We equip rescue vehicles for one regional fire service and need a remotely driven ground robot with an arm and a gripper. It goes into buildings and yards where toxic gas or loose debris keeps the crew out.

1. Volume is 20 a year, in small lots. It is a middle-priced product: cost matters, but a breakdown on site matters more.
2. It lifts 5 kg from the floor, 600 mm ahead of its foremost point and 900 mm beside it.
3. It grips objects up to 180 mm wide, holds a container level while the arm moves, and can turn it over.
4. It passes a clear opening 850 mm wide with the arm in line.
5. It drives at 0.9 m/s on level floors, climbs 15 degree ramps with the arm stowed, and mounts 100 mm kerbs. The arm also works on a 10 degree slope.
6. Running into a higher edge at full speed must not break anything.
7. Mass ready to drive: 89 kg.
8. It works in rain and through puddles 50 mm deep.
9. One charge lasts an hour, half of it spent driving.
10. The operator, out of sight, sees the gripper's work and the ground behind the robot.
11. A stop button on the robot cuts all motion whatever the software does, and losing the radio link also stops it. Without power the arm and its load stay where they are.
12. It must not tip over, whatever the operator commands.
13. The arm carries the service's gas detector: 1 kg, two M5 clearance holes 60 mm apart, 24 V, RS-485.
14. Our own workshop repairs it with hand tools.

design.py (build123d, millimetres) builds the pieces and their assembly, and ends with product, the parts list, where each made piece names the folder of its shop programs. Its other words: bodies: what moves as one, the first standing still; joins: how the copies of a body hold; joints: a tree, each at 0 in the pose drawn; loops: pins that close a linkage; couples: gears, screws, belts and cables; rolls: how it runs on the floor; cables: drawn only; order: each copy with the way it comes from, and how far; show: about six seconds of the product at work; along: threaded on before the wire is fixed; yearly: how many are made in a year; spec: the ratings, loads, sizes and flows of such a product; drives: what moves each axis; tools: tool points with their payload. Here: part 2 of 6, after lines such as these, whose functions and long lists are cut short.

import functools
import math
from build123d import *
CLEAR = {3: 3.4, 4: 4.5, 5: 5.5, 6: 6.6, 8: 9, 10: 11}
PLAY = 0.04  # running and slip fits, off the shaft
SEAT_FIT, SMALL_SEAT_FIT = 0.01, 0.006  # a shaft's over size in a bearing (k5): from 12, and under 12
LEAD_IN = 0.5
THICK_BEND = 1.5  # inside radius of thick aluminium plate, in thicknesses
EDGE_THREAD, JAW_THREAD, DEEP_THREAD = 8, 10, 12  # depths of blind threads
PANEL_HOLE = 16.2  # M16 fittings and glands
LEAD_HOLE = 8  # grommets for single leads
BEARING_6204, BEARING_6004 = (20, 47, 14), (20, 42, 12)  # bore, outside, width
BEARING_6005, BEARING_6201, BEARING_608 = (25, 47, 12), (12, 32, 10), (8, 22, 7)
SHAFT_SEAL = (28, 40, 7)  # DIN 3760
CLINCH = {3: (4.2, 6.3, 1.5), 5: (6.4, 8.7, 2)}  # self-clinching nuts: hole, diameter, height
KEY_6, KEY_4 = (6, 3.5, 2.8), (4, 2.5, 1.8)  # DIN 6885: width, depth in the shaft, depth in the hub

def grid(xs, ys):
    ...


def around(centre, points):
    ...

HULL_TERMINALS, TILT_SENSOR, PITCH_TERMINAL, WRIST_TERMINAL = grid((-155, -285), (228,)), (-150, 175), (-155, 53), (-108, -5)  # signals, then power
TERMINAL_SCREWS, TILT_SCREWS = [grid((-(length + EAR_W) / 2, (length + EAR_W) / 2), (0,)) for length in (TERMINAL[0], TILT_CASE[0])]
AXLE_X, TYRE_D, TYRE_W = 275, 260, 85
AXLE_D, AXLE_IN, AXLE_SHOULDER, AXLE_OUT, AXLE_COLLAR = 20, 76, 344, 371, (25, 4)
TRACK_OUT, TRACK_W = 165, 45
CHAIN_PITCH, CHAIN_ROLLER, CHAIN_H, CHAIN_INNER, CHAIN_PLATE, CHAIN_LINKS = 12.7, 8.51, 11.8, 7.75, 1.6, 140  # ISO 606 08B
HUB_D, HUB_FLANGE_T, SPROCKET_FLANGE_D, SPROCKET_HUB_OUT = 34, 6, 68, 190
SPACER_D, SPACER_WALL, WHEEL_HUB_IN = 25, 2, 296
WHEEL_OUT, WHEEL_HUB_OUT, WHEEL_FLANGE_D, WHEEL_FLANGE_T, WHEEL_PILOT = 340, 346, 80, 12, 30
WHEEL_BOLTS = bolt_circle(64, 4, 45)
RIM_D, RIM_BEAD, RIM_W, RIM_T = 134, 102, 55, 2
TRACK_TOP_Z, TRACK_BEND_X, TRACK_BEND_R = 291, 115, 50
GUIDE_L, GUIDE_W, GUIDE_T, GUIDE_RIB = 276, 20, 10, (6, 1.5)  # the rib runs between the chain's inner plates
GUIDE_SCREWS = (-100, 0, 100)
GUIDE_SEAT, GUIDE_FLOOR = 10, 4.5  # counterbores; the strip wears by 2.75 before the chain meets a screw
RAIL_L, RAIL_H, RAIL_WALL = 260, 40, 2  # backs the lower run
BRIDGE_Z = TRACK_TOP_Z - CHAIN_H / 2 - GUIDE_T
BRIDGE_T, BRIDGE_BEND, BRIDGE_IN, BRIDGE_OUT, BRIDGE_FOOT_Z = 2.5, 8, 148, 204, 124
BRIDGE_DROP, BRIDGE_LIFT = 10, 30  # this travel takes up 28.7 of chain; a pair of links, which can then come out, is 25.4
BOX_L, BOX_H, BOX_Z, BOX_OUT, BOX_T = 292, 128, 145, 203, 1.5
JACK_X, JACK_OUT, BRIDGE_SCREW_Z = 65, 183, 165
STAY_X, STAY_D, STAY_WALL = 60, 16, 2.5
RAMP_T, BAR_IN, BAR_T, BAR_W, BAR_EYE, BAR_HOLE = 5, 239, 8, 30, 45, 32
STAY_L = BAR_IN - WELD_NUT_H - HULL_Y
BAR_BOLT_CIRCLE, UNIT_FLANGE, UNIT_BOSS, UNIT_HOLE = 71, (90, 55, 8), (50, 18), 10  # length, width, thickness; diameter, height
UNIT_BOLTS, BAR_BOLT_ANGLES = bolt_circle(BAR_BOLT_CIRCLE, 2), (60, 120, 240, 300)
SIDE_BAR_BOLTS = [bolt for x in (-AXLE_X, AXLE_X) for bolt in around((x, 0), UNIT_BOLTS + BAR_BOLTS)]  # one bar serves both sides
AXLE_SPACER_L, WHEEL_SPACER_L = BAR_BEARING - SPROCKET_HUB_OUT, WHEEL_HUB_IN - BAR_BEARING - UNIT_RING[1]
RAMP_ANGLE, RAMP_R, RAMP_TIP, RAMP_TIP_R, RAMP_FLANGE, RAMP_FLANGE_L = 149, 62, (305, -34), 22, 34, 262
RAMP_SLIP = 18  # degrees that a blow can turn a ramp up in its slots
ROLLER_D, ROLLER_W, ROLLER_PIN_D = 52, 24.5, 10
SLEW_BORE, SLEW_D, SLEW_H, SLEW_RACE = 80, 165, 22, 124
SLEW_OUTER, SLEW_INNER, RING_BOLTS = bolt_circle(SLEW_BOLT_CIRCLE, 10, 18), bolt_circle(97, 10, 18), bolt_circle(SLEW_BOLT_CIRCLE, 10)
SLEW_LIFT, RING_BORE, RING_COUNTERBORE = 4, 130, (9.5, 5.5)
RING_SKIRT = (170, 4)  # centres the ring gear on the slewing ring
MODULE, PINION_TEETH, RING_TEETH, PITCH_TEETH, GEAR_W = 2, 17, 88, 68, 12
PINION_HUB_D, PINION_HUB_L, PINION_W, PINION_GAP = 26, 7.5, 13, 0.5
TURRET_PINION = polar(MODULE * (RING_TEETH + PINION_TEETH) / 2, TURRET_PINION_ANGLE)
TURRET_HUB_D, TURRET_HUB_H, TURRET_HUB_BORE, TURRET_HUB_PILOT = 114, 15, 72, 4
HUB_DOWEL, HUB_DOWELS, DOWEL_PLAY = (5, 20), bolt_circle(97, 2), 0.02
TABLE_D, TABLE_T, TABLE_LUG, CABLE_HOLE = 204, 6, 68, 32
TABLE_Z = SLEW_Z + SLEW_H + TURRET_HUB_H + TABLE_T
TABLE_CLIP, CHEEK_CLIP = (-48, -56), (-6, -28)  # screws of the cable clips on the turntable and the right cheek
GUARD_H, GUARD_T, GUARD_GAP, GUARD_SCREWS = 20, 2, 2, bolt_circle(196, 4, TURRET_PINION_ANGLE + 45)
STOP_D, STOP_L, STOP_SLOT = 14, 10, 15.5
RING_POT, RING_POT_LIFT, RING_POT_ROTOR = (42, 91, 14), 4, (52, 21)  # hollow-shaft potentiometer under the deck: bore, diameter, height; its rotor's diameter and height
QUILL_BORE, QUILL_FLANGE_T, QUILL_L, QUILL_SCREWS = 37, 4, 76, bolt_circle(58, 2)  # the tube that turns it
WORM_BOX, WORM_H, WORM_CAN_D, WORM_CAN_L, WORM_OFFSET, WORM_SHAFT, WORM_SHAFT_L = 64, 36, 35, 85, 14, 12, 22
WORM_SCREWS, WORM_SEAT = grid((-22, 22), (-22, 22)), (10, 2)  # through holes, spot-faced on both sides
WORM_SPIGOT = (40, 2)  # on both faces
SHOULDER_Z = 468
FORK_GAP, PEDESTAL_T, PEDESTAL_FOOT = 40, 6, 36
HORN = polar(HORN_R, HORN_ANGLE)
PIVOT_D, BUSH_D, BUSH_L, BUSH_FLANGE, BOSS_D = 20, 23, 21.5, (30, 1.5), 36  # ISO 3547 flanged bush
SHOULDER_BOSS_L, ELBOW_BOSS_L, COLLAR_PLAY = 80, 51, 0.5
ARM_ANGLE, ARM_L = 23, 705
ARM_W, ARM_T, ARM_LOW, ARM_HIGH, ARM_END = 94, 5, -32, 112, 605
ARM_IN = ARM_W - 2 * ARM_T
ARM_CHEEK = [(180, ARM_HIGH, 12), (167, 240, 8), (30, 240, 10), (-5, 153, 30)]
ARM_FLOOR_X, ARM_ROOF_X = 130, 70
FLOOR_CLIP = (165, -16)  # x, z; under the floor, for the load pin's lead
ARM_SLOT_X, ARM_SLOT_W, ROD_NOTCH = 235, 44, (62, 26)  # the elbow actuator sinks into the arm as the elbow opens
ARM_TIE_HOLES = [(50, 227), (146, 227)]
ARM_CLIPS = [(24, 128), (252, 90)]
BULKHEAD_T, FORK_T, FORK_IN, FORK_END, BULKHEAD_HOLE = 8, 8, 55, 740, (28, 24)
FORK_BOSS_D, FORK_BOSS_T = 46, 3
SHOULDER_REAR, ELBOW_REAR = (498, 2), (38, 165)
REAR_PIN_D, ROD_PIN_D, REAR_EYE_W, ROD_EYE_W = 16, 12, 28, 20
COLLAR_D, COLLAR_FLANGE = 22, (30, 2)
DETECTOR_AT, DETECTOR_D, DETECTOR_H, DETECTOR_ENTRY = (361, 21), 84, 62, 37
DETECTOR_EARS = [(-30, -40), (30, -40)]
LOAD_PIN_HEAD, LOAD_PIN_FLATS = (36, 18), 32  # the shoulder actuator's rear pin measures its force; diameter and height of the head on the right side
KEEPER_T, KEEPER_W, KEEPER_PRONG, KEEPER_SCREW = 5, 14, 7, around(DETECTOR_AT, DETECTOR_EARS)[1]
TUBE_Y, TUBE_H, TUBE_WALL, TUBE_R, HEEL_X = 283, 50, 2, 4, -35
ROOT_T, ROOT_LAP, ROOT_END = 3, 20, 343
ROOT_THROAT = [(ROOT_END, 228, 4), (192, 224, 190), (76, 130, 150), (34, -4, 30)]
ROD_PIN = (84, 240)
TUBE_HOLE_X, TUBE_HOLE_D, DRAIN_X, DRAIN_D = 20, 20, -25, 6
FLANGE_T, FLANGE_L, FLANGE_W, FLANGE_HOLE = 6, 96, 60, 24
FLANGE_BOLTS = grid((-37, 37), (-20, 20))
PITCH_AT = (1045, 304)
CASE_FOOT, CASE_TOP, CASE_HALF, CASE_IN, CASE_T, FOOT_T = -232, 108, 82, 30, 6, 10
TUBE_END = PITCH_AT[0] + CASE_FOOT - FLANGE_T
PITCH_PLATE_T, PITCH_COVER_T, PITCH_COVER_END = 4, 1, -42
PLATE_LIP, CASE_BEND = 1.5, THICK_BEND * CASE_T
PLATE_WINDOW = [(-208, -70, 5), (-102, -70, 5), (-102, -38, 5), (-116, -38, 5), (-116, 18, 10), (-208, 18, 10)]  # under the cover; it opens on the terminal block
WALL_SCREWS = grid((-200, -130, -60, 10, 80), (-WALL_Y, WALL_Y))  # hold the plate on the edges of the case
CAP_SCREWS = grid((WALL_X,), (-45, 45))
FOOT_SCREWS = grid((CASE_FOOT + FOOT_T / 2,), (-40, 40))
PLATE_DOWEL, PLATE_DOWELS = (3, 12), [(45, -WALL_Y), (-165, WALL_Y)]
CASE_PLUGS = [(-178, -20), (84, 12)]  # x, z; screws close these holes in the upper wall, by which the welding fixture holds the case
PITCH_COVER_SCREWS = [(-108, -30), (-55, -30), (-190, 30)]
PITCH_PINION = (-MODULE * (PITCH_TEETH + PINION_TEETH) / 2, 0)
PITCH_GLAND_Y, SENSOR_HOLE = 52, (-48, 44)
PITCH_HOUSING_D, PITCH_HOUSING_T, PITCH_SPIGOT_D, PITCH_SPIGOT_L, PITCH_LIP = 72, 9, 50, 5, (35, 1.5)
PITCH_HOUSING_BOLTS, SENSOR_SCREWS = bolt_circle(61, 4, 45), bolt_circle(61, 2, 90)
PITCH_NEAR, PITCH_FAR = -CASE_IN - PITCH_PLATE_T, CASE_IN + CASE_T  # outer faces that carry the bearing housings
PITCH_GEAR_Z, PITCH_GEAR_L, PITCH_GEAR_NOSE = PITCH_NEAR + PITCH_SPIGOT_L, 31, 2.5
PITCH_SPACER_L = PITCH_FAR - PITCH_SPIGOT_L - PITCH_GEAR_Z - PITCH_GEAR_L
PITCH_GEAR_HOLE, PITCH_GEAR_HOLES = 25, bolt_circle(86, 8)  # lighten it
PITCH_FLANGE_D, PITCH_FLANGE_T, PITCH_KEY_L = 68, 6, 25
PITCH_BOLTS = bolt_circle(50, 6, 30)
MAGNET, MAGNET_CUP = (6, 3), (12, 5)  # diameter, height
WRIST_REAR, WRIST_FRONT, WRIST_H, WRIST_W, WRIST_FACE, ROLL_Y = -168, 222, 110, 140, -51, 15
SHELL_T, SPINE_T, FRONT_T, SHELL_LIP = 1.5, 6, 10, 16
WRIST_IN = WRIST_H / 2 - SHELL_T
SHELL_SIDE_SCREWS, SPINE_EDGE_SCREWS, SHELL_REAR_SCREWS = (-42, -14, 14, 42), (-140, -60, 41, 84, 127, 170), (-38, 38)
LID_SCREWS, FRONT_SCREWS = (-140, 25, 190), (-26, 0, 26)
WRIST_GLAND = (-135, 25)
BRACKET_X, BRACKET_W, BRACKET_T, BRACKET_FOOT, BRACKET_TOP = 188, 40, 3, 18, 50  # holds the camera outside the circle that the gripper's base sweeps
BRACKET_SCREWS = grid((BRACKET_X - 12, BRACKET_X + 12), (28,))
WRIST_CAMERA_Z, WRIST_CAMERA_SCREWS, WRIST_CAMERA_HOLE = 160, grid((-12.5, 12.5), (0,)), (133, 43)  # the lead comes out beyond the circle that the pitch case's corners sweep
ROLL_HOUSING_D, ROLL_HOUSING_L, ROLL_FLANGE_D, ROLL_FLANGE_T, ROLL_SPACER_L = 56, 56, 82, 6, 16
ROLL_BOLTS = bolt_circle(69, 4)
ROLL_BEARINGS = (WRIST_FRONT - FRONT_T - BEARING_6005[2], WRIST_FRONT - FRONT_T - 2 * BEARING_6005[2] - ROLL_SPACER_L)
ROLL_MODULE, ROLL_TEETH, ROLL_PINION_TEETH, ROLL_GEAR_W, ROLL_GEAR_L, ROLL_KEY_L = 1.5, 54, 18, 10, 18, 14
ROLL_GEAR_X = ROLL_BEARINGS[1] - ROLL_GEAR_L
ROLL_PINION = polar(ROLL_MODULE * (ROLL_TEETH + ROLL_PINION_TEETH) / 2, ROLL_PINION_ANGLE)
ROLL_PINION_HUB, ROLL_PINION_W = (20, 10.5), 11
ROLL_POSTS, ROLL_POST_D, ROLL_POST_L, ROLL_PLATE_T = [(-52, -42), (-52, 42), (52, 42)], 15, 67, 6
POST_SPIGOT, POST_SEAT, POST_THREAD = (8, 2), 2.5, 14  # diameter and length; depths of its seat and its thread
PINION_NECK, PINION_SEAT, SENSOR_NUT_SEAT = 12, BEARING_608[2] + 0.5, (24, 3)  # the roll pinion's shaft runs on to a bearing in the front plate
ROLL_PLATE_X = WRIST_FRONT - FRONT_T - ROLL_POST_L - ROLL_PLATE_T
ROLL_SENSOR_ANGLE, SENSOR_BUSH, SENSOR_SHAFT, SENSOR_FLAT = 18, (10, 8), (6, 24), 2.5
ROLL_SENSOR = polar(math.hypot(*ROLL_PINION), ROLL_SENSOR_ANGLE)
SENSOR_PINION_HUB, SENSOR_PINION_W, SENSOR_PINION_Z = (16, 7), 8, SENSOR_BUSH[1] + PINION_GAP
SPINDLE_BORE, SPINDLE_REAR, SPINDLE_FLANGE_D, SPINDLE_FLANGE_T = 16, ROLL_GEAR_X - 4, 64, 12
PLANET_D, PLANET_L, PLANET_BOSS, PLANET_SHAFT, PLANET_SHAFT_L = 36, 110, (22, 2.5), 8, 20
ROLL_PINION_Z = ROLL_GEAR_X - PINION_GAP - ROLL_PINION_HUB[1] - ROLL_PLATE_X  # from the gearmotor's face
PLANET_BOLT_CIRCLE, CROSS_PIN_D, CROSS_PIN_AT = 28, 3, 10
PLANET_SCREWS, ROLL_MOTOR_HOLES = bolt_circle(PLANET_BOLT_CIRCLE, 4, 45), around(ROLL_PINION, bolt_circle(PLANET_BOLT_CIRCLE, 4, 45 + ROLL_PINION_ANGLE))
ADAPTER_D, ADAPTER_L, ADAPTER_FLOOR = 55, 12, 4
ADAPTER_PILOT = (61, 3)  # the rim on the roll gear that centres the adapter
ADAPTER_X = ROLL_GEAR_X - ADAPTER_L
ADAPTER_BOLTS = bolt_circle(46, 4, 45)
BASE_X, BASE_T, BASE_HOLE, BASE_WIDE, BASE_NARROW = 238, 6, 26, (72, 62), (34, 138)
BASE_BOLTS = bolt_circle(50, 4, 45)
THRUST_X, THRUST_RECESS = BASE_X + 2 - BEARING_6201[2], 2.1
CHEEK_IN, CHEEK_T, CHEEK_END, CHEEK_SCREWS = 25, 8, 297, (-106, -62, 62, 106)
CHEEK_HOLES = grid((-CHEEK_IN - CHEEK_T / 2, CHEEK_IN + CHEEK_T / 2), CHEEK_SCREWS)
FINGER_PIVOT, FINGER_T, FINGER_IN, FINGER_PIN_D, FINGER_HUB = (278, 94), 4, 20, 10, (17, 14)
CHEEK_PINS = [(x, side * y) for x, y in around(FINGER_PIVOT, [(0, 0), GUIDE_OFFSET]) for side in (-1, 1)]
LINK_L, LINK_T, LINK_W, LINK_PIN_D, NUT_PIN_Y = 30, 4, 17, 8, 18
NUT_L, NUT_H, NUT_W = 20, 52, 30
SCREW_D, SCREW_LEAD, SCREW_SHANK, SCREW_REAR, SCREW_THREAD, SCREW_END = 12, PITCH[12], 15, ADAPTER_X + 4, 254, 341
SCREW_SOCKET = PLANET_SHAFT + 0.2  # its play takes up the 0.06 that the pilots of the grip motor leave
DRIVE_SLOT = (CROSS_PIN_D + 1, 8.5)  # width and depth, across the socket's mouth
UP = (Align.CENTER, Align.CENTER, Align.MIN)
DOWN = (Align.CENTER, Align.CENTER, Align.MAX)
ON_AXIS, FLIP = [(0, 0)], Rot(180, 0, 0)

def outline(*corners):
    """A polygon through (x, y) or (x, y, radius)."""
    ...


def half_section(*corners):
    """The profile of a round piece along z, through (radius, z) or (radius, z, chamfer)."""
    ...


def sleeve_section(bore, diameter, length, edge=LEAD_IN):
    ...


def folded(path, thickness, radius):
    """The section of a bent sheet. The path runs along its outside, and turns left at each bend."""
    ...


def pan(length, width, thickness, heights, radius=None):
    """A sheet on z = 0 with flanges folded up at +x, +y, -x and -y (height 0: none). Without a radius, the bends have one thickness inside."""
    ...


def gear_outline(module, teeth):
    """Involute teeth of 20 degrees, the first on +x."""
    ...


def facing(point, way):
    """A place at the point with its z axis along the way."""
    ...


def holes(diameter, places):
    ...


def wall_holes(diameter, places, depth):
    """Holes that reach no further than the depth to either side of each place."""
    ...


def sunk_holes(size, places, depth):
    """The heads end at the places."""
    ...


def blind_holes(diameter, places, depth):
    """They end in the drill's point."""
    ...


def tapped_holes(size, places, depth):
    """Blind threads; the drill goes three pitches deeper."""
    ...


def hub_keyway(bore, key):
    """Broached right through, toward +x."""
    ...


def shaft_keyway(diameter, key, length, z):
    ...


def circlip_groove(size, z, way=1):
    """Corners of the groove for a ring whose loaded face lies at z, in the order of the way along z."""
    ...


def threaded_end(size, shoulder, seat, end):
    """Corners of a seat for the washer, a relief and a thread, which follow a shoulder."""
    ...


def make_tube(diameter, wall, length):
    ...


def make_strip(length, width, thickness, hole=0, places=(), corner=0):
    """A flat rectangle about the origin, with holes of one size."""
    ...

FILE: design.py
def make_wheel_hub():
    bore, pilot, flange, face = AXLE_D / 2, WHEEL_PILOT / 2 - 0.1, WHEEL_FLANGE_D / 2, WHEEL_OUT - RIM_T
    back = face - WHEEL_FLANGE_T
    with BuildPart() as hub:
        revolve(half_section((bore, WHEEL_HUB_IN, LEAD_IN), (HUB_D / 2, WHEEL_HUB_IN, 1), (HUB_D / 2, back), (flange, back, LEAD_IN), (flange, face, LEAD_IN),
                             (pilot, face), (pilot, WHEEL_HUB_OUT, LEAD_IN), (bore, WHEEL_HUB_OUT, LEAD_IN)), Axis.Z)
        hub_keyway(AXLE_D, KEY_6)
        wall_holes(8, [(x, y, face) for x, y in WHEEL_BOLTS], face - back)
    return hub.part


def make_axle_spacer():
    return make_tube(SPACER_D, SPACER_WALL, AXLE_SPACER_L)


def make_wheel_spacer():
    return make_tube(SPACER_D, SPACER_WALL, WHEEL_SPACER_L)


def make_stay():
    """Stands on the hull's side and passes through the side box; it is welded to both, and ends in a weld nut."""
    return make_tube(STAY_D, STAY_WALL, STAY_L)


def make_track_bridge():
    """Carries the top run of the track. Two jack screws lift it to tension the track, and a screw in each slot clamps it."""
    half = BOX_L / 2 + BRIDGE_T
    with BuildPart() as bridge:
        extrude(Plane.XY.offset(BRIDGE_IN) * folded([(half, BRIDGE_FOOT_Z), (half, BRIDGE_Z), (-half, BRIDGE_Z), (-half, BRIDGE_FOOT_Z)], BRIDGE_T, BRIDGE_BEND), BRIDGE_OUT - BRIDGE_IN, dir=(0, 0, 1))
        with BuildSketch(Plane.YZ):
            with Locations((BRIDGE_SCREW_Z + (BRIDGE_DROP - BRIDGE_LIFT) / 2, JACK_OUT)):
                SlotCenterToCenter(BRIDGE_DROP + BRIDGE_LIFT, CLEAR[8])
        extrude(amount=2 * half, both=True, mode=Mode.SUBTRACT)
        wall_holes(CLEAR[5], [facing((x, BRIDGE_Z, TRACK_OUT), (0, 1, 0)) for x in GUIDE_SCREWS], 2 * BRIDGE_T)
    return bridge.part


def guide_profile(rise):
    """The side view of a guide strip, so far above its sliding face."""
    radius = TRACK_BEND_R - CHAIN_H / 2
    with BuildSketch() as profile:
        with Locations((0, GUIDE_T - radius)):
            SlotCenterToCenter(2 * TRACK_BEND_X, 2 * (radius + rise))
        Rectangle(GUIDE_L, 2 * GUIDE_T, align=(Align.CENTER, Align.MIN), mode=Mode.INTERSECT)
    return profile.sketch


def make_guide_strip():
    """The chain's plates slide on it, and bend round its curved ends."""
    width, rise = GUIDE_RIB
    with BuildPart() as strip:
        extrude(guide_profile(0), GUIDE_W)
        extrude(Plane.XY.offset((GUIDE_W - width) / 2) * guide_profile(rise), width)
        with Locations(*[facing((x, GUIDE_T + rise, GUIDE_W / 2), (0, 1, 0)) for x in GUIDE_SCREWS]):
            CounterBoreHole(CLEAR[5] / 2, GUIDE_SEAT / 2, GUIDE_T + rise - GUIDE_FLOOR)
    return strip.part


def make_slide_rail():
    """Carries a guide strip under the side box, where the edge of a step bears on the track."""
    with BuildPart() as rail:
        with BuildSketch(Plane.YZ):
            Rectangle(GUIDE_W, RAIL_H)
            Rectangle(GUIDE_W - 2 * RAIL_WALL, RAIL_H - 2 * RAIL_WALL, mode=Mode.SUBTRACT)
        extrude(amount=RAIL_L / 2, both=True)
        wall_holes(CLEAR[5], grid(GUIDE_SCREWS, (0,)), RAIL_H)
    return rail.part


def make_side_bar():
    eyes = grid((-AXLE_X, AXLE_X), (0,))
    with BuildPart() as bar:
        with BuildSketch() as shape:
            Rectangle(2 * AXLE_X, BAR_W)
            with Locations(*eyes):
                Circle(BAR_EYE)
            fillet(shape.vertices().filter_by(lambda corner: abs(abs(corner.Y) - BAR_W / 2) < 0.01), 25)
        extrude(amount=BAR_T)
        holes(BAR_HOLE, eyes)
        holes(CLEAR[8], grid((-STAY_X, STAY_X), (0,)))
        holes(6, SIDE_BAR_BOLTS)
    return bar.part


def make_left_ramp():
    """A horn that rides up steps; its upper edge is folded inward as a skid. Its four screws, tightened to 8 N m, clamp it with about 350 N m.
    A harder blow turns it up in its slots, which takes 110 J and spares the side bar (600 N m); it is then slackened and set back."""
    bend, (x, y) = (THICK_BEND + 1) * RAMP_T, RAMP_TIP
    edge = bend - RAMP_R
    with BuildPart() as ramp:
        with BuildSketch():
            add(outline((-RAMP_R, edge, 30), (x + RAMP_TIP_R, edge, 18), (x + RAMP_TIP_R, y + RAMP_TIP_R, 20), (-RAMP_R, RAMP_R + 12, RAMP_R)))
        extrude(amount=RAMP_T)
        extrude(Plane.YZ * folded([(edge + 1, RAMP_T), (-RAMP_R, RAMP_T), (-RAMP_R, RAMP_T - RAMP_FLANGE)], RAMP_T, bend - RAMP_T), RAMP_FLANGE_L, dir=(1, 0, 0))
        with BuildSketch():
            for angle in BAR_BOLT_ANGLES:
                SlotArc(CenterArc((0, 0), BAR_BOLT_CIRCLE / 2, angle - RAMP_ANGLE, RAMP_SLIP, mode=Mode.PRIVATE), CLEAR[6])
        extrude(amount=RAMP_T, mode=Mode.SUBTRACT)
        Hole(BAR_HOLE / 2)
        holes(8.1, [RAMP_TIP])
    return ramp.part


def make_right_ramp():
    with BuildPart() as ramp:
        add(make_left_ramp())
        mirror(about=Plane.XZ, mode=Mode.REPLACE)
    return ramp.part


def make_ramp_roller():
    bore = ROLLER_PIN_D / 2 + 0.1
    with BuildPart() as roller:
        revolve(half_section((bore, 0, LEAD_IN), (ROLLER_D / 2, 0, 2), (ROLLER_D / 2, ROLLER_W, 2), (bore, ROLLER_W, LEAD_IN)), Axis.Z)
    return roller.part


# ================================================================ Turret
def make_bearing_spacer():
    with BuildPart() as spacer:
        Cylinder(SLEW_D / 2, SLEW_LIFT, align=UP)
        Hole(RING_BORE / 2)
        holes(CLEAR[5], SLEW_OUTER)
    return spacer.part


def make_ring_gear():
    seat, skirt, drop = (SLEW_D + PLAY) / 2, RING_SKIRT[0] / 2, RING_SKIRT[1]
    with BuildPart() as gear:
        extrude(gear_outline(MODULE, RING_TEETH), GEAR_W)
        Hole(RING_BORE / 2)
        revolve(half_section((seat, -drop, LEAD_IN), (skirt, -drop), (skirt, 0), (seat, 0)), Axis.Z)
        with Locations(*[(x, y, GEAR_W) for x, y in RING_BOLTS]):
            CounterBoreHole(CLEAR[5] / 2, RING_COUNTERBORE[0] / 2, RING_COUNTERBORE[1])
    return gear.part


def make_turret_hub():
    bore, pilot, rim = TURRET_HUB_BORE / 2, (SLEW_BORE - PLAY) / 2, TURRET_HUB_D / 2
    with BuildPart() as hub:
        revolve(half_section((bore, -TURRET_HUB_PILOT, LEAD_IN), (pilot, -TURRET_HUB_PILOT, LEAD_IN), (pilot, 0), (rim, 0, LEAD_IN), (rim, TURRET_HUB_H, LEAD_IN), (bore, TURRET_HUB_H, LEAD_IN)), Axis.Z)
        holes(CLEAR[5], SLEW_INNER)
        holes(HUB_DOWEL[0], HUB_DOWELS)
    return hub.part


def make_turntable():
    with BuildPart() as table:
        with BuildSketch():
            Circle(TABLE_D / 2)
            with Locations(TURRET_PINION):
                RectangleRounded(TABLE_LUG, TABLE_LUG, 6)
        extrude(amount=TABLE_T)
        Hole(CABLE_HOLE / 2)
        holes(CLEAR[5], SLEW_INNER)
        holes(3, GUARD_SCREWS)
        holes(4, QUILL_SCREWS)
        holes(HUB_DOWEL[0] + DOWEL_PLAY, HUB_DOWELS)
        holes(WORM_SPIGOT[0], [TURRET_PINION])
        holes(5, around(TURRET_PINION, WORM_SCREWS) + [TABLE_CLIP])
    return table.part


def make_cable_quill():
    """Hangs from the turntable, centred in the hub. It leads the cables down through the deck, and turns the turret's potentiometer."""
    bore, r, flange = QUILL_BORE / 2, RING_POT[0] / 2 - 0.05, TURRET_HUB_BORE / 2 - 0.1
    with BuildPart() as quill:
        revolve(half_section((bore, 0, LEAD_IN), (flange, 0, LEAD_IN), (flange, QUILL_FLANGE_T, LEAD_IN), (r, QUILL_FLANGE_T), (r, QUILL_L, LEAD_IN), (bore, QUILL_L, 1)), Axis.Z)
        holes(CLEAR[4], QUILL_SCREWS)
    return quill.part


def make_stop_sleeve():
    """Screwed under the slewing ring; it runs in the deck's curved slot."""
    with BuildPart() as sleeve:
        revolve(sleeve_section(CLEAR[5], STOP_D, STOP_L), Axis.Z)
    return sleeve.part


def make_gear_guard():
    """A skirt round ring gear and pinion, which hangs under the turntable."""
    ring, pinion = [MODULE * (teeth + 2) / 2 + GUARD_GAP for teeth in (RING_TEETH, PINION_TEETH)]
    with BuildPart() as guard:
        Cylinder(TABLE_D / 2, GUARD_T + 1, align=DOWN)
        Cylinder(ring + GUARD_T, GUARD_H, align=DOWN)
        with Locations(TURRET_PINION):
            Cylinder(pinion + GUARD_T, GUARD_H, align=DOWN)
            Cylinder(pinion, GUARD_H - GUARD_T, align=DOWN, mode=Mode.SUBTRACT)
        Hole(ring)
        holes(CLEAR[3], GUARD_SCREWS)
        wall_holes(7, around(TURRET_PINION, WORM_SCREWS), 1.5)  # clears the tips of the motor's screws
    return guard.part


def make_pedestal_cheek():
    """About the shoulder axis. The horn carries the rod of the shoulder actuator."""
    foot, (x, y) = TABLE_Z - SHOULDER_Z, HORN
    with BuildPart() as cheek:
        extrude(outline((-PEDESTAL_FOOT, foot), (PEDESTAL_FOOT, foot), (PEDESTAL_FOOT, 16, 30), (x - 2, y + 24, 17), (x - 24, y + 2, 17), (-PEDESTAL_FOOT, -38, 30)), PEDESTAL_T)
        Hole(BOSS_D / 2 + 0.1)
        holes(ROD_PIN_D, [HORN])
        holes(CLEAR[5], [CHEEK_CLIP])
    return cheek.part


def make_boss(length):
    with BuildPart() as boss:
        revolve(sleeve_section(BUSH_D, BOSS_D, length), Axis.Z)
    return boss.part


def make_shoulder_boss():
    return make_boss(SHOULDER_BOSS_L)


def make_elbow_boss():
    return make_boss(ELBOW_BOSS_L)


def make_gear_with_hub(module, teeth, width, hub, bore):
    """A pinion, with its hub standing on z = 0."""
    with BuildPart() as pinion:
        Cylinder(hub[0] / 2, hub[1], align=UP)
        extrude(Plane.XY.offset(hub[1]) * gear_outline(module, teeth), width)
        Hole(bore / 2)
    return pinion.part


def make_pinion():
    with BuildPart() as pinion:
        add(make_gear_with_hub(MODULE, PINION_TEETH, PINION_W, (PINION_HUB_D, PINION_HUB_L), WORM_SHAFT))
        hub_keyway(WORM_SHAFT, KEY_4)
        wall_holes(4, [facing((0, PINION_HUB_D / 2, PINION_HUB_L / 2), (0, 1, 0))], PINION_HUB_D / 2)  # set screw
    return pinion.part


# ================================================================ Lower arm
def make_arm_side():
    with BuildPart() as side:
        extrude(outline((ARM_LOW, ARM_LOW, -ARM_LOW - 1), (ARM_END, ARM_LOW), (ARM_END, ARM_HIGH), *ARM_CHEEK, (ARM_LOW, 30, 30)), ARM_T)
        Hole(PIVOT_D / 2)
        holes(COLLAR_D, [SHOULDER_REAR, ELBOW_REAR])
        holes(7, ARM_TIE_HOLES)
        holes(5, ARM_CLIPS[:1] + around(DETECTOR_AT, DETECTOR_EARS))
        holes(CLEAR[5], ARM_CLIPS[1:])
    return side.part


FLOOR_MID = (ARM_FLOOR_X + ARM_END - BULKHEAD_T) / 2
FLOOR_HOLE = (FLOOR_CLIP[0] - FLOOR_MID, -FLOOR_CLIP[1])


def make_arm_floor():
    return make_strip(ARM_END - BULKHEAD_T - ARM_FLOOR_X, ARM_IN, ARM_T, 5, [FLOOR_HOLE])


def make_arm_roof():
    length = ARM_END - BULKHEAD_T - ARM_ROOF_X
    with BuildPart() as roof:
        with BuildSketch():
            Rectangle(length, ARM_IN)
            with Locations((length / 2, 0)):
                SlotOverall(2 * (ARM_END - BULKHEAD_T - ARM_SLOT_X), ARM_SLOT_W, mode=Mode.SUBTRACT)
        extrude(amount=ARM_T)
    return roof.part


def make_arm_bulkhead():
    with BuildPart() as bulkhead:
        with BuildSketch():
            add(outline((-ARM_IN / 2, ARM_LOW), (ARM_IN / 2, ARM_LOW), (ARM_IN / 2, ARM_HIGH), (-ARM_IN / 2, ARM_HIGH)))
            with Locations((0, ARM_HIGH)):
                SlotOverall(2 * (ARM_HIGH - ROD_NOTCH[0]), ROD_NOTCH[1], rotation=90, mode=Mode.SUBTRACT)
        extrude(amount=BULKHEAD_T)
        holes(BULKHEAD_HOLE[1], [(0, BULKHEAD_HOLE[0])])
    return bulkhead.part


def make_fork_plate():
    with BuildPart() as fork:
        extrude(outline((ARM_END, ARM_LOW), (FORK_END, ARM_LOW, 10), (FORK_END, ARM_HIGH, 10), (ARM_END, ARM_HIGH)), FORK_T)
        holes(PIVOT_D, [(ARM_L, 0)])
    return fork.part


def make_fork_boss():
    return make_tube(FORK_BOSS_D, (FORK_BOSS_D - PIVOT_D) / 2, FORK_BOSS_T)


PINS = {  # diameter, grip, thread, head across flats
    "Shoulder pin": (PIVOT_D, ARM_W, 16, 28),
    "Elbow pin": (PIVOT_D, FORK_IN + 2 * (FORK_T + FORK_BOSS_T), 16, 28),
    "Actuator pin": (REAR_PIN_D, ARM_W + 2 * COLLAR_FLANGE[1], 12, 25),
    "Horn pin": (ROD_PIN_D, FORK_GAP + 2 * PEDESTAL_T, 10, 22),
    "Rod pin": (ROD_PIN_D, FORK_GAP + 2 * ROOT_T, 10, 22),
    "Finger pin": (FINGER_PIN_D, 2 * (CHEEK_IN + CHEEK_T), 8, 16)}
PIN_THREAD, PIN_NIP, PIN_SEAT = {8: 12, 10: 14, 12: 19, 16: 24}, 0.2, 1.2


def make_pin(name):
    """A fitted bolt from hexagon bar. The nut nips the cheeks until the washer seats on the shoulder, and can't pinch the joint."""
    diameter, grip, thread, flats = PINS[name]
    r, head, corner = (diameter - PLAY) / 2, round(0.3 * flats), flats / math.sqrt(3)
    with BuildPart() as pin:
        revolve(half_section((0, -head), (flats / 2 - 0.5, -head), (corner + 0.5, -head + 0.6 * (corner + 1 - flats / 2)), (corner + 0.5, 0), (r, 0), (r, grip - PIN_NIP, 0.3),
                             *threaded_end(thread, grip - PIN_NIP, PIN_SEAT, grip + PIN_THREAD[thread])), Axis.Z)
        with BuildSketch(Plane.XY.offset(-head)):
            RegularPolygon(corner, 6)
        extrude(amount=2 * (head + grip), mode=Mode.INTERSECT)
    return pin.part


def make_shoulder_pin():
    return make_pin("Shoulder pin")


def make_elbow_pin():
    return make_pin("Elbow pin")


def make_actuator_pin():
    return make_pin("Actuator pin")


def make_horn_pin():
    return make_pin("Horn pin")


def make_rod_pin():
    return make_pin("Rod pin")


def make_finger_pin():
    return make_pin("Finger pin")


def make_actuator_collar():
    """Goes in from outside the arm, and centres the actuator's rear eye."""
    bore, r, flange, reach = REAR_PIN_D / 2, (COLLAR_D - PLAY) / 2, COLLAR_FLANGE[0] / 2, (ARM_W - REAR_EYE_W) / 2 - COLLAR_PLAY
    with BuildPart() as collar:
        revolve(half_section((bore, -reach, LEAD_IN), (r, -reach, LEAD_IN), (r, 0), (flange, 0), (flange, COLLAR_FLANGE[1], LEAD_IN), (bore, COLLAR_FLANGE[1], LEAD_IN)), Axis.Z)
    return collar.part


def make_pin_keeper():
    """About the load pin. Its fork takes the flats of the head, and keeps the pin's measuring direction along the actuator."""
    (x, y, _), gap, tail = Vector(KEEPER_SCREW) - Vector(SHOULDER_REAR), LOAD_PIN_FLATS / 2 + 0.15, KEEPER_W / 2
    half, throat = gap + KEEPER_PRONG, LOAD_PIN_HEAD[0] / 2 + 1
    with BuildPart() as keeper:
        extrude(outline((x - tail, y - tail, tail - 1), (-throat - KEEPER_W, -half, 20), (12, -half, 3), (12, -gap, 1), (-throat, -gap, 3), (-throat, gap, 3), (12, gap, 1), (12, half, 3),
                        (-throat - KEEPER_PRONG, half, 6), (-throat - 2 * KEEPER_W, y + 2 * tail, 20), (x - tail, y + tail, tail - 1)), KEEPER_T)
        holes(CLEAR[5], [(x, y)])
    return keeper.part


def make_rod_collar():
    with BuildPart() as collar:
        revolve(sleeve_section(ROD_PIN_D + 0.2, 20, (FORK_GAP - ROD_EYE_W) / 2 - COLLAR_PLAY), Axis.Z)
    return collar.part


# ================================================================ Forearm
def make_forearm_tube():
    with BuildPart() as tube:
        with BuildSketch(Plane.YZ.offset(HEEL_X + ROOT_T)):
            RectangleRounded(TUBE_H, FORK_GAP, TUBE_R)
            RectangleRounded(TUBE_H - 2 * TUBE_WALL, FORK_GAP - 2 * TUBE_WALL, TUBE_R - TUBE_WALL, mode=Mode.SUBTRACT)
        extrude(amount=TUBE_END - HEEL_X - ROOT_T)
        for x, diameter in ((TUBE_HOLE_X, TUBE_HOLE_D), (DRAIN_X, DRAIN_D)):
            wall_holes(diameter, [facing((x, -TUBE_H / 2, 0), (0, 1, 0))], 2 * TUBE_WALL)
    return tube.part


def make_root_plate():
    lap = TUBE_Y - TUBE_H / 2 + ROOT_LAP
    with BuildPart() as plate:
        extrude(outline((HEEL_X, -30, 28), (16, -30, 20), *ROOT_THROAT[::-1], (ROOT_END, lap, 4), (HEEL_X, lap)), ROOT_T)
        Hole(BOSS_D / 2 + 0.1)
        holes(ROD_PIN_D, [ROD_PIN])
    return plate.part


def make_heel_plate():
    """Closes the end of the tube, and joins the root plates to a channel."""
    return make_strip(FORK_GAP, TUBE_Y + TUBE_H / 2 - BOSS_D, ROOT_T)


def make_forearm_flange():
    with BuildPart() as flange:
        add(make_strip(FLANGE_L, FLANGE_W, FLANGE_T, CLEAR[6], FLANGE_BOLTS, 5))
        Hole(FLANGE_HOLE / 2)
    return flange.part


# ================================================================ Pitch unit
CASE_MID, CASE_L = (CASE_FOOT + FOOT_T + CASE_TOP - CASE_T) / 2, CASE_TOP - CASE_T - CASE_FOOT - FOOT_T
CASE_DEPTH = 2 * CASE_IN + CASE_T
CASE_DOWELS, CASE_PLUG_HOLES = [(x, -y) for x, y in PLATE_DOWELS], [(x, -CASE_HALF, PITCH_FAR - z) for x, z in CASE_PLUGS]  # the case is drawn turned over


def make_pitch_case():
    """A channel with its far wall on z = 0. The foot and the cap are welded all round its ends."""
    with BuildPart() as case:
        with Locations((CASE_MID, 0)):
            add(pan(CASE_L, 2 * CASE_HALF, CASE_T, [0, CASE_DEPTH, 0, CASE_DEPTH], CASE_BEND))
        Hole(PITCH_SPIGOT_D / 2)
        holes(WORM_SPIGOT[0], [PITCH_PINION])
        holes(CLEAR[4], PITCH_HOUSING_BOLTS)
        holes(5, around(PITCH_PINION, WORM_SCREWS))
        holes(LEAD_HOLE, [SENSOR_HOLE])
        holes(3, around(PITCH_TERMINAL, TERMINAL_SCREWS))
        tapped_holes(3, [(x, y, CASE_DEPTH) for x, y in WALL_SCREWS], EDGE_THREAD)
        blind_holes(PLATE_DOWEL[0], [(x, y, CASE_DEPTH) for x, y in CASE_DOWELS], PLATE_DOWEL[1] - PITCH_PLATE_T + 0.5)
        wall_holes(4, [facing(hole, (0, 1, 0)) for hole in CASE_PLUG_HOLES], CASE_T + 1)
    return case.part


def make_pitch_cap():
    """Closes the upper end of the case, flush with its walls and its bends."""
    with BuildPart() as cap:
        extrude(outline((-CASE_HALF, -CASE_IN), (CASE_HALF, -CASE_IN), *[(y, PITCH_FAR, CASE_BEND + CASE_T) for y in (CASE_HALF, -CASE_HALF)]), CASE_T)
        tapped_holes(3, [facing((y, -CASE_IN, CASE_T / 2), (0, -1, 0)) for _, y in CAP_SCREWS], EDGE_THREAD)
    return cap.part

def make_pitch_foot():
    tube = TUBE_Y - PITCH_AT[1]
    with BuildPart() as foot:
        with BuildSketch():
            with Locations((0, CASE_T / 2)):
                RectangleRounded(2 * CASE_HALF, 2 * CASE_IN + CASE_T, 1)
        extrude(amount=FOOT_T)
        holes(CABLE_HOLE, [(tube, 0)])
        holes(6, around((tube, 0), FLANGE_BOLTS))
        holes(16, [(PITCH_GLAND_Y, 0)])  # M16 x 1.5
        tapped_holes(3, [facing((y, -CASE_IN, FOOT_T / 2), (0, -1, 0)) for _, y in FOOT_SCREWS], EDGE_THREAD)
    return foot.part


def pitch_outline(end):
    half = CASE_HALF + PLATE_LIP
    return outline(*[(x, y, 4) for x, y in ((CASE_FOOT, -half), (end, -half), (end, half), (CASE_FOOT, half))])


def make_pitch_plate():
    """Dowelled and screwed to the case all round, it closes it to a box and carries the near bearing."""
    with BuildPart() as plate:
        with BuildSketch():
            add(pitch_outline(CASE_TOP + PLATE_LIP))
            add(outline(*PLATE_WINDOW), mode=Mode.SUBTRACT)
        extrude(amount=PITCH_PLATE_T)
        Hole(PITCH_SPIGOT_D / 2)
        holes(PLATE_DOWEL[0] + DOWEL_PLAY, PLATE_DOWELS)
        holes(CLEAR[4], PITCH_HOUSING_BOLTS)
        holes(4, PITCH_COVER_SCREWS)
        sunk_holes(3, [facing((x, y, 0), (0, 0, -1)) for x, y in WALL_SCREWS + CAP_SCREWS + FOOT_SCREWS], PITCH_PLATE_T)
    return plate.part


def make_pitch_cover():
    with BuildPart() as cover:
        extrude(pitch_outline(PITCH_COVER_END), PITCH_COVER_T)
        holes(CLEAR[4], PITCH_COVER_SCREWS)
    return cover.part


def make_pitch_housing():
    seat, lip, floor, spigot = BEARING_6004[1] / 2, PITCH_LIP[0] / 2, PITCH_HOUSING_T - PITCH_LIP[1], (PITCH_SPIGOT_D - PLAY) / 2
    with BuildPart() as housing:
        revolve(half_section((seat, -PITCH_SPIGOT_L, LEAD_IN), (spigot, -PITCH_SPIGOT_L, LEAD_IN), (spigot, 0), (PITCH_HOUSING_D / 2, 0, LEAD_IN),
                             (PITCH_HOUSING_D / 2, PITCH_HOUSING_T, LEAD_IN), (lip, PITCH_HOUSING_T), (lip, floor), (seat, floor)), Axis.Z)
        holes(4, PITCH_HOUSING_BOLTS)
        holes(3, SENSOR_SCREWS)
    return housing.part


PITCH_SHOULDER, PITCH_GROOVE = PITCH_GEAR_Z - BEARING_6004[2], PITCH_FAR - PITCH_SPIGOT_L + BEARING_6004[2]
PITCH_SHAFT_END, PITCH_KEY_Z = PITCH_GROOVE + 3, PITCH_GEAR_Z + PITCH_GEAR_L / 2


def make_pitch_shaft():
    r, flange, back = BEARING_6004[0] / 2, PITCH_FLANGE_D / 2, WRIST_FACE + PITCH_FLANGE_T
    slip, tight = r - PLAY / 2, r + SEAT_FIT / 2
    with BuildPart() as shaft:
        revolve(half_section((0, WRIST_FACE - 4), (r - 0.1, WRIST_FACE - 4, LEAD_IN), (r - 0.1, WRIST_FACE), (flange, WRIST_FACE, LEAD_IN), (flange, back, LEAD_IN), (13, back), (13, PITCH_SHOULDER),
                             (tight, PITCH_SHOULDER), (tight, PITCH_GEAR_Z - 1), (slip, PITCH_GEAR_Z), *[(min(radius, slip), z) for radius, z in circlip_groove(20, PITCH_GROOVE)],
                             (slip, PITCH_SHAFT_END, 0.3), (0, PITCH_SHAFT_END)), Axis.Z)
        shaft_keyway(2 * r, KEY_6, PITCH_KEY_L, PITCH_KEY_Z)
        wall_holes(MAGNET_CUP[0], [(0, 0, PITCH_SHAFT_END)], MAGNET_CUP[1])
        wall_holes(6, [(x, y, WRIST_FACE) for x, y in PITCH_BOLTS], PITCH_FLANGE_T)
    return shaft.part


def make_magnet_cup():
    """Keeps the sensor's magnet away from the steel of the shaft."""
    r, pocket, floor = MAGNET_CUP[0] / 2 - 0.05, MAGNET[0] / 2 + 0.05, MAGNET_CUP[1] - MAGNET[1]
    with BuildPart() as cup:
        revolve(half_section((0, 0), (r, 0, LEAD_IN), (r, MAGNET_CUP[1], 0.3), (pocket, MAGNET_CUP[1]), (pocket, floor), (0, floor)), Axis.Z)
    return cup.part


def make_pitch_gear():
    nose, bore = PITCH_GEAR_NOSE, BEARING_6004[0] / 2
    with BuildPart() as gear:
        extrude(Plane.XY.offset(nose) * gear_outline(MODULE, PITCH_TEETH), GEAR_W)
        Hole(bore + 2)
        revolve(half_section((bore, 0, LEAD_IN), (15, 0), (15, nose + GEAR_W), (20, nose + GEAR_W), (20, PITCH_GEAR_L, 1), (bore, PITCH_GEAR_L, LEAD_IN)), Axis.Z)
        hub_keyway(2 * bore, KEY_6)
        holes(PITCH_GEAR_HOLE, PITCH_GEAR_HOLES)
    return gear.part


def make_pitch_spacer():
    with BuildPart() as spacer:
        revolve(sleeve_section(BEARING_6004[0] + 0.5, 26, PITCH_SPACER_L, 0.3), Axis.Z)
    return spacer.part


# ================================================================ Long wrist box. Cross plates are drawn as seen from behind: x to the left, y up, z forward.
SPINE_Z = WRIST_W / 2 - SPINE_T / 2
FRONT_MID = WRIST_FRONT - FRONT_T / 2
LIP_Z = SHELL_LIP - 5 - WRIST_W / 2


def make_wrist_spine():
    """The right wall of the box, which carries all the rest."""
    rear, axis = WRIST_REAR + SHELL_T, (0, -ROLL_Y)
    with BuildPart() as spine:
        extrude(outline((rear, -WRIST_IN), (WRIST_FRONT, -WRIST_IN), (WRIST_FRONT, WRIST_IN), (rear, WRIST_IN)), SPINE_T)
        holes(BEARING_6004[0], [axis])
        holes(CLEAR[6], around(axis, PITCH_BOLTS))
        holes(CLEAR[5], grid((FRONT_MID,), FRONT_SCREWS))
        holes(4, BRACKET_SCREWS)
        holes(LEAD_HOLE, [WRIST_CAMERA_HOLE])
        holes(3, around(WRIST_TERMINAL, TERMINAL_SCREWS))
        tapped_holes(3, [facing((x, -WRIST_IN, SPINE_T / 2), (0, -1, 0)) for x in SPINE_EDGE_SCREWS] + [facing((x, WRIST_IN, SPINE_T / 2), (0, 1, 0)) for x in LID_SCREWS]
                     + [facing((rear, y, SPINE_T / 2), (-1, 0, 0)) for y in SHELL_REAR_SCREWS], EDGE_THREAD)
    return spine.part


def make_camera_bracket():
    wall = WRIST_W / 2
    with BuildPart() as bracket:
        extrude(Plane.YZ.offset(BRACKET_X) * folded([(BRACKET_FOOT, wall), (BRACKET_TOP, wall), (BRACKET_TOP, WRIST_CAMERA_Z + 13)], BRACKET_T, BRACKET_T), BRACKET_W / 2, both=True)
        wall_holes(CLEAR[4], [(x, y, wall) for x, y in BRACKET_SCREWS], 2 * BRACKET_T)
        wall_holes(CLEAR[3], [facing((BRACKET_X + x, BRACKET_TOP, WRIST_CAMERA_Z), (0, 1, 0)) for x, _ in WRIST_CAMERA_SCREWS], 2 * BRACKET_T)
    return bracket.part


def make_wrist_front():
    left, right = WRIST_W / 2 - SHELL_T, SPINE_T - WRIST_W / 2
    with BuildPart() as front:
        extrude(outline((right, -WRIST_IN), (left, -WRIST_IN, 2), (left, WRIST_IN, 2), (right, WRIST_IN)), FRONT_T)
        Hole((ROLL_HOUSING_D + PLAY) / 2)
        holes(5, ROLL_BOLTS)
        wall_holes(BEARING_608[1], [ROLL_PINION], PINION_SEAT)
        wall_holes(POST_SPIGOT[0], ROLL_POSTS, POST_SEAT)
        sunk_holes(5, [(x, y, FRONT_T) for x, y in ROLL_POSTS], FRONT_T)
        tapped_holes(5, [facing((right, y, FRONT_T / 2), (-1, 0, 0)) for y in FRONT_SCREWS], DEEP_THREAD)
        tapped_holes(3, [facing((left, y, FRONT_T / 2), (1, 0, 0)) for y in SHELL_SIDE_SCREWS], EDGE_THREAD)
    return front.part


def make_wrist_shell():
    """Left wall, bottom and rear end, with a lip for the lid. Like the pitch case, it sheds rain but isn't sealed."""
    wall = -WRIST_W / 2
    with BuildPart() as shell:
        with Locations(((WRIST_REAR + WRIST_FRONT) / 2, -SHELL_T / 2, wall)):
            add(pan(WRIST_FRONT - WRIST_REAR, WRIST_H - SHELL_T, SHELL_T, [0, SHELL_LIP, WRIST_W, WRIST_W]))
        with Locations((WRIST_FRONT, WRIST_IN, wall)):
            Box(2 * FRONT_T + 2, 4 * SHELL_T, 2 * SHELL_LIP + 2, mode=Mode.SUBTRACT)  # the lip stops short of the front plate
        wall_holes(CLEAR[3], [(FRONT_MID, y, wall) for y in SHELL_SIDE_SCREWS] + [facing((x, -WRIST_IN, SPINE_Z), (0, 1, 0)) for x in SPINE_EDGE_SCREWS]
                   + [facing((WRIST_REAR, y, SPINE_Z), (1, 0, 0)) for y in SHELL_REAR_SCREWS], 2 * SHELL_T)
        wall_holes(CLINCH[3][0], [facing((x, WRIST_IN, LIP_Z), (0, 1, 0)) for x in LID_SCREWS], 2 * SHELL_T)
        wall_holes(PANEL_HOLE, [facing((WRIST_GLAND[0], -WRIST_IN, WRIST_GLAND[1]), (0, 1, 0))], 2 * SHELL_T)
    return shell.part


def make_wrist_lid():
    middle = (WRIST_REAR + WRIST_FRONT) / 2
    return make_strip(WRIST_FRONT - WRIST_REAR, WRIST_W, SHELL_T, CLEAR[3], grid([x - middle for x in LID_SCREWS], (-SPINE_Z, -LIP_Z)), 1)


def make_roll_housing():
    """Round pieces on the roll axis have z forward from the pitch axis."""
    seat, seal, r, flange = BEARING_6005[1] / 2, SHAFT_SEAL[1] / 2, ROLL_HOUSING_D / 2, ROLL_FLANGE_D / 2
    rear, face = WRIST_FRONT - ROLL_HOUSING_L, WRIST_FRONT - FRONT_T
    with BuildPart() as housing:
        revolve(half_section((seat, rear, LEAD_IN), (r, rear, 1), (r, face - ROLL_FLANGE_T), (flange, face - ROLL_FLANGE_T, LEAD_IN), (flange, face, LEAD_IN), (r, face), (r, WRIST_FRONT, LEAD_IN),
                             (seal, WRIST_FRONT, LEAD_IN), (seal, face), (seat, face), *circlip_groove(47, ROLL_BEARINGS[1], -1)), Axis.Z)
        wall_holes(CLEAR[5], [(x, y, face) for x, y in ROLL_BOLTS], ROLL_FLANGE_T)
    return housing.part


def make_roll_spacer():
    with BuildPart() as spacer:
        revolve(sleeve_section(41, BEARING_6005[1] - 0.2, ROLL_SPACER_L, 0.3), Axis.Z)
    return spacer.part


def make_roll_spindle():
    r, seal, flange, pocket = BEARING_6005[0] / 2, SHAFT_SEAL[0] / 2, SPINDLE_FLANGE_D / 2, BEARING_6201[1] / 2
    slip, tight, shoulder, back = r - PLAY / 2, r + SEAT_FIT / 2, ROLL_BEARINGS[0] + BEARING_6005[2], BASE_X - SPINDLE_FLANGE_T
    with BuildPart() as spindle:
        revolve(half_section((SPINDLE_BORE / 2, SPINDLE_REAR), (slip, SPINDLE_REAR, LEAD_IN), *[(min(radius, slip), z) for radius, z in circlip_groove(25, ROLL_GEAR_X, -1)[::-1]],
                             (slip, ROLL_BEARINGS[1]), (tight, ROLL_BEARINGS[1] + 1), (tight, shoulder), (seal, shoulder, LEAD_IN), (seal, back), (flange, back, LEAD_IN), (flange, BASE_X, LEAD_IN),
                             (pocket, BASE_X, LEAD_IN), (pocket, THRUST_X), (pocket - 3, THRUST_X), (pocket - 3, THRUST_X - 1), (SPINDLE_BORE / 2, THRUST_X - 1)), Axis.Z)
        shaft_keyway(2 * r, KEY_4, ROLL_KEY_L, ROLL_GEAR_X + ROLL_GEAR_L / 2)
        wall_holes(6, [(x, y, BASE_X) for x, y in BASE_BOLTS], SPINDLE_FLANGE_T)
    return spindle.part


def make_roll_gear():
    bore, (rim, height) = BEARING_6005[0], ADAPTER_PILOT
    with BuildPart() as gear:
        extrude(gear_outline(ROLL_MODULE, ROLL_TEETH), ROLL_GEAR_W)
        Cylinder(16, ROLL_GEAR_L, align=UP)
        revolve(half_section((ADAPTER_D / 2, -height, LEAD_IN), (rim / 2, -height, LEAD_IN), (rim / 2, 0), (ADAPTER_D / 2, 0)), Axis.Z)
        Hole(bore / 2)
        hub_keyway(bore, KEY_4)
        holes(4, ADAPTER_BOLTS)
    return gear.part


def make_roll_pinion():
    """It is carried at both ends: by the gearmotor's shaft in its socket, and by a bearing on its journal."""
    (hub, teeth), journal, socket = ROLL_PINION_HUB, (BEARING_608[0] + SMALL_SEAT_FIT) / 2, PLANET_SHAFT_L - ROLL_PINION_Z + 1
    shoulder = WRIST_FRONT - FRONT_T - ROLL_PLATE_X - ROLL_PINION_Z
    with BuildPart() as pinion:
        extrude(Plane.XY.offset(teeth) * gear_outline(ROLL_MODULE, ROLL_PINION_TEETH), ROLL_PINION_W)
        revolve(half_section((0, 0), (hub / 2, 0, LEAD_IN), (hub / 2, teeth), (PINION_NECK / 2, teeth), (PINION_NECK / 2, shoulder, 0.3), (journal, shoulder),
                             (journal, shoulder + BEARING_608[2], LEAD_IN), (0, shoulder + BEARING_608[2])), Axis.Z)
        wall_holes(PLANET_SHAFT, ON_AXIS, socket)
        blind_holes(PLANET_SHAFT - 0.2, [FLIP], socket + 2)
        wall_holes(CROSS_PIN_D, [facing((0, 0, CROSS_PIN_AT - ROLL_PINION_Z), (0, 1, 0))], ROLL_PINION_HUB[0])
    return pinion.part


def make_sensor_pinion():
    """Turns the roll's potentiometer three times for one turn of the hand."""
    hub, height = SENSOR_PINION_HUB
    with BuildPart() as pinion:
        add(make_gear_with_hub(ROLL_MODULE, ROLL_PINION_TEETH, SENSOR_PINION_W, SENSOR_PINION_HUB, SENSOR_SHAFT[0]))
        wall_holes(3, [facing((0, hub / 2, height / 2), (0, 1, 0))], hub / 2)  # set screw
    return pinion.part


def make_roll_post():
    """Its spigots centre the motor plate on the front plate."""
    r, spigot, low, high = ROLL_POST_D / 2, POST_SPIGOT[0] / 2 - PLAY / 2, -POST_SPIGOT[1], ROLL_POST_L + POST_SPIGOT[1]
    with BuildPart() as post:
        revolve(half_section((0, low), (spigot, low, 0.3), (spigot, 0), (r, 0, 0.3), (r, ROLL_POST_L, 0.3), (spigot, ROLL_POST_L), (spigot, high, 0.3), (0, high)), Axis.Z)
        tapped_holes(5, [(0, 0, high), Pos(0, 0, low) * FLIP], POST_THREAD)
    return post.part


def make_roll_motor_plate():
    with BuildPart() as plate:
        extrude(outline((-61, -51, 9), (66, -51, 9), (66, 51, 9), (-61, 51, 9)), ROLL_PLATE_T)
        Hole(ADAPTER_D / 2 + 1.5)
        holes(PLANET_BOSS[0] + PLAY, [ROLL_PINION])
        holes(CLEAR[3], ROLL_MOTOR_HOLES)
        with Locations(*[(x, y, ROLL_PLATE_T) for x, y in ROLL_POSTS]):
            CounterBoreHole(CLEAR[5] / 2, POST_SPIGOT[0] / 2, POST_SEAT)
        wall_holes(SENSOR_NUT_SEAT[0], [(*ROLL_SENSOR, ROLL_PLATE_T)], SENSOR_NUT_SEAT[1])
        holes(SENSOR_BUSH[0] + 0.1, [ROLL_SENSOR])
    return plate.part


def make_motor_adapter():
    """It sits in the rim of the roll gear, and centres the grip motor on the lead screw's bearing."""
    boss, room, r = (PLANET_BOSS[0] + PLAY) / 2, PLANET_D / 2, (ADAPTER_D - PLAY) / 2
    with BuildPart() as adapter:
        revolve(half_section((boss, 0), (r, 0, LEAD_IN), (r, ADAPTER_L, LEAD_IN), (room, ADAPTER_L), (room, ADAPTER_FLOOR), (boss, ADAPTER_FLOOR)), Axis.Z)
        holes(CLEAR[3], PLANET_SCREWS)
        holes(CLEAR[4], ADAPTER_BOLTS)
    return adapter.part


# ================================================================ Gripper
def make_lead_screw():
    """The motor's cross pin drives it in an open slot, so the thrust goes to the bearing and not to the motor, and the motor plugs in from behind."""
    r, shank, groove = (SCREW_D + SEAT_FIT) / 2, SCREW_SHANK / 2, THRUST_X + BEARING_6201[2]
    socket, relief = ADAPTER_X + PLANET_SHAFT_L + 2, SCREW_THREAD - 2.25 * SCREW_LEAD
    with BuildPart() as screw:
        revolve(half_section((0, socket + 0.6 * SCREW_SOCKET / 2), (SCREW_SOCKET / 2, socket), (SCREW_SOCKET / 2, SCREW_REAR), (shank, SCREW_REAR, LEAD_IN), (shank, THRUST_X), (r, THRUST_X),
                             (r, groove - 1), *circlip_groove(12, groove), *threaded_end(SCREW_D, relief, 0, SCREW_END)[1:]), Axis.Z)
        with Locations((0, 0, SCREW_REAR)):
            Box(DRIVE_SLOT[0], 2 * SCREW_SHANK, DRIVE_SLOT[1], align=UP, mode=Mode.SUBTRACT)
        tapped_holes(5, [(0, 0, SCREW_END)], DEEP_THREAD)
    return screw.part


def make_gripper_nut():
    with BuildPart() as nut:
        Box(NUT_L, NUT_H, NUT_W)
        wall_holes(SCREW_D, [facing((0, 0, 0), (1, 0, 0))], NUT_L)
        holes(LINK_PIN_D, grid((0,), (-NUT_PIN_Y, NUT_PIN_Y)))
    return nut.part


def make_gripper_base():
    (wide, waist), (narrow, end) = BASE_WIDE, BASE_NARROW
    half = [(narrow, -end, 8), (wide, -waist, 30), (wide, waist, 30), (narrow, end, 8)]
    with BuildPart() as base:
        extrude(outline(*half, *[(-x, -y, r) for x, y, r in half]), BASE_T)
        Hole(BASE_HOLE / 2)
        wall_holes(BEARING_6201[1], [(0, 0, 0)], THRUST_RECESS)
        holes(CLEAR[6], BASE_BOLTS)
        holes(CLEAR[4], CHEEK_HOLES)
    return base.part


def make_gripper_cheek():
    back, end = BASE_X + BASE_T, BASE_NARROW[1] - 4
    with BuildPart() as cheek:
        extrude(outline((back, -end), (CHEEK_END, -end, 26), (CHEEK_END, end, 26), (back, end)), CHEEK_T)
        holes(FINGER_PIN_D, CHEEK_PINS)
        tapped_holes(4, [facing((back, at, CHEEK_T / 2), (-1, 0, 0)) for at in CHEEK_SCREWS], DEEP_THREAD)
    return cheek.part
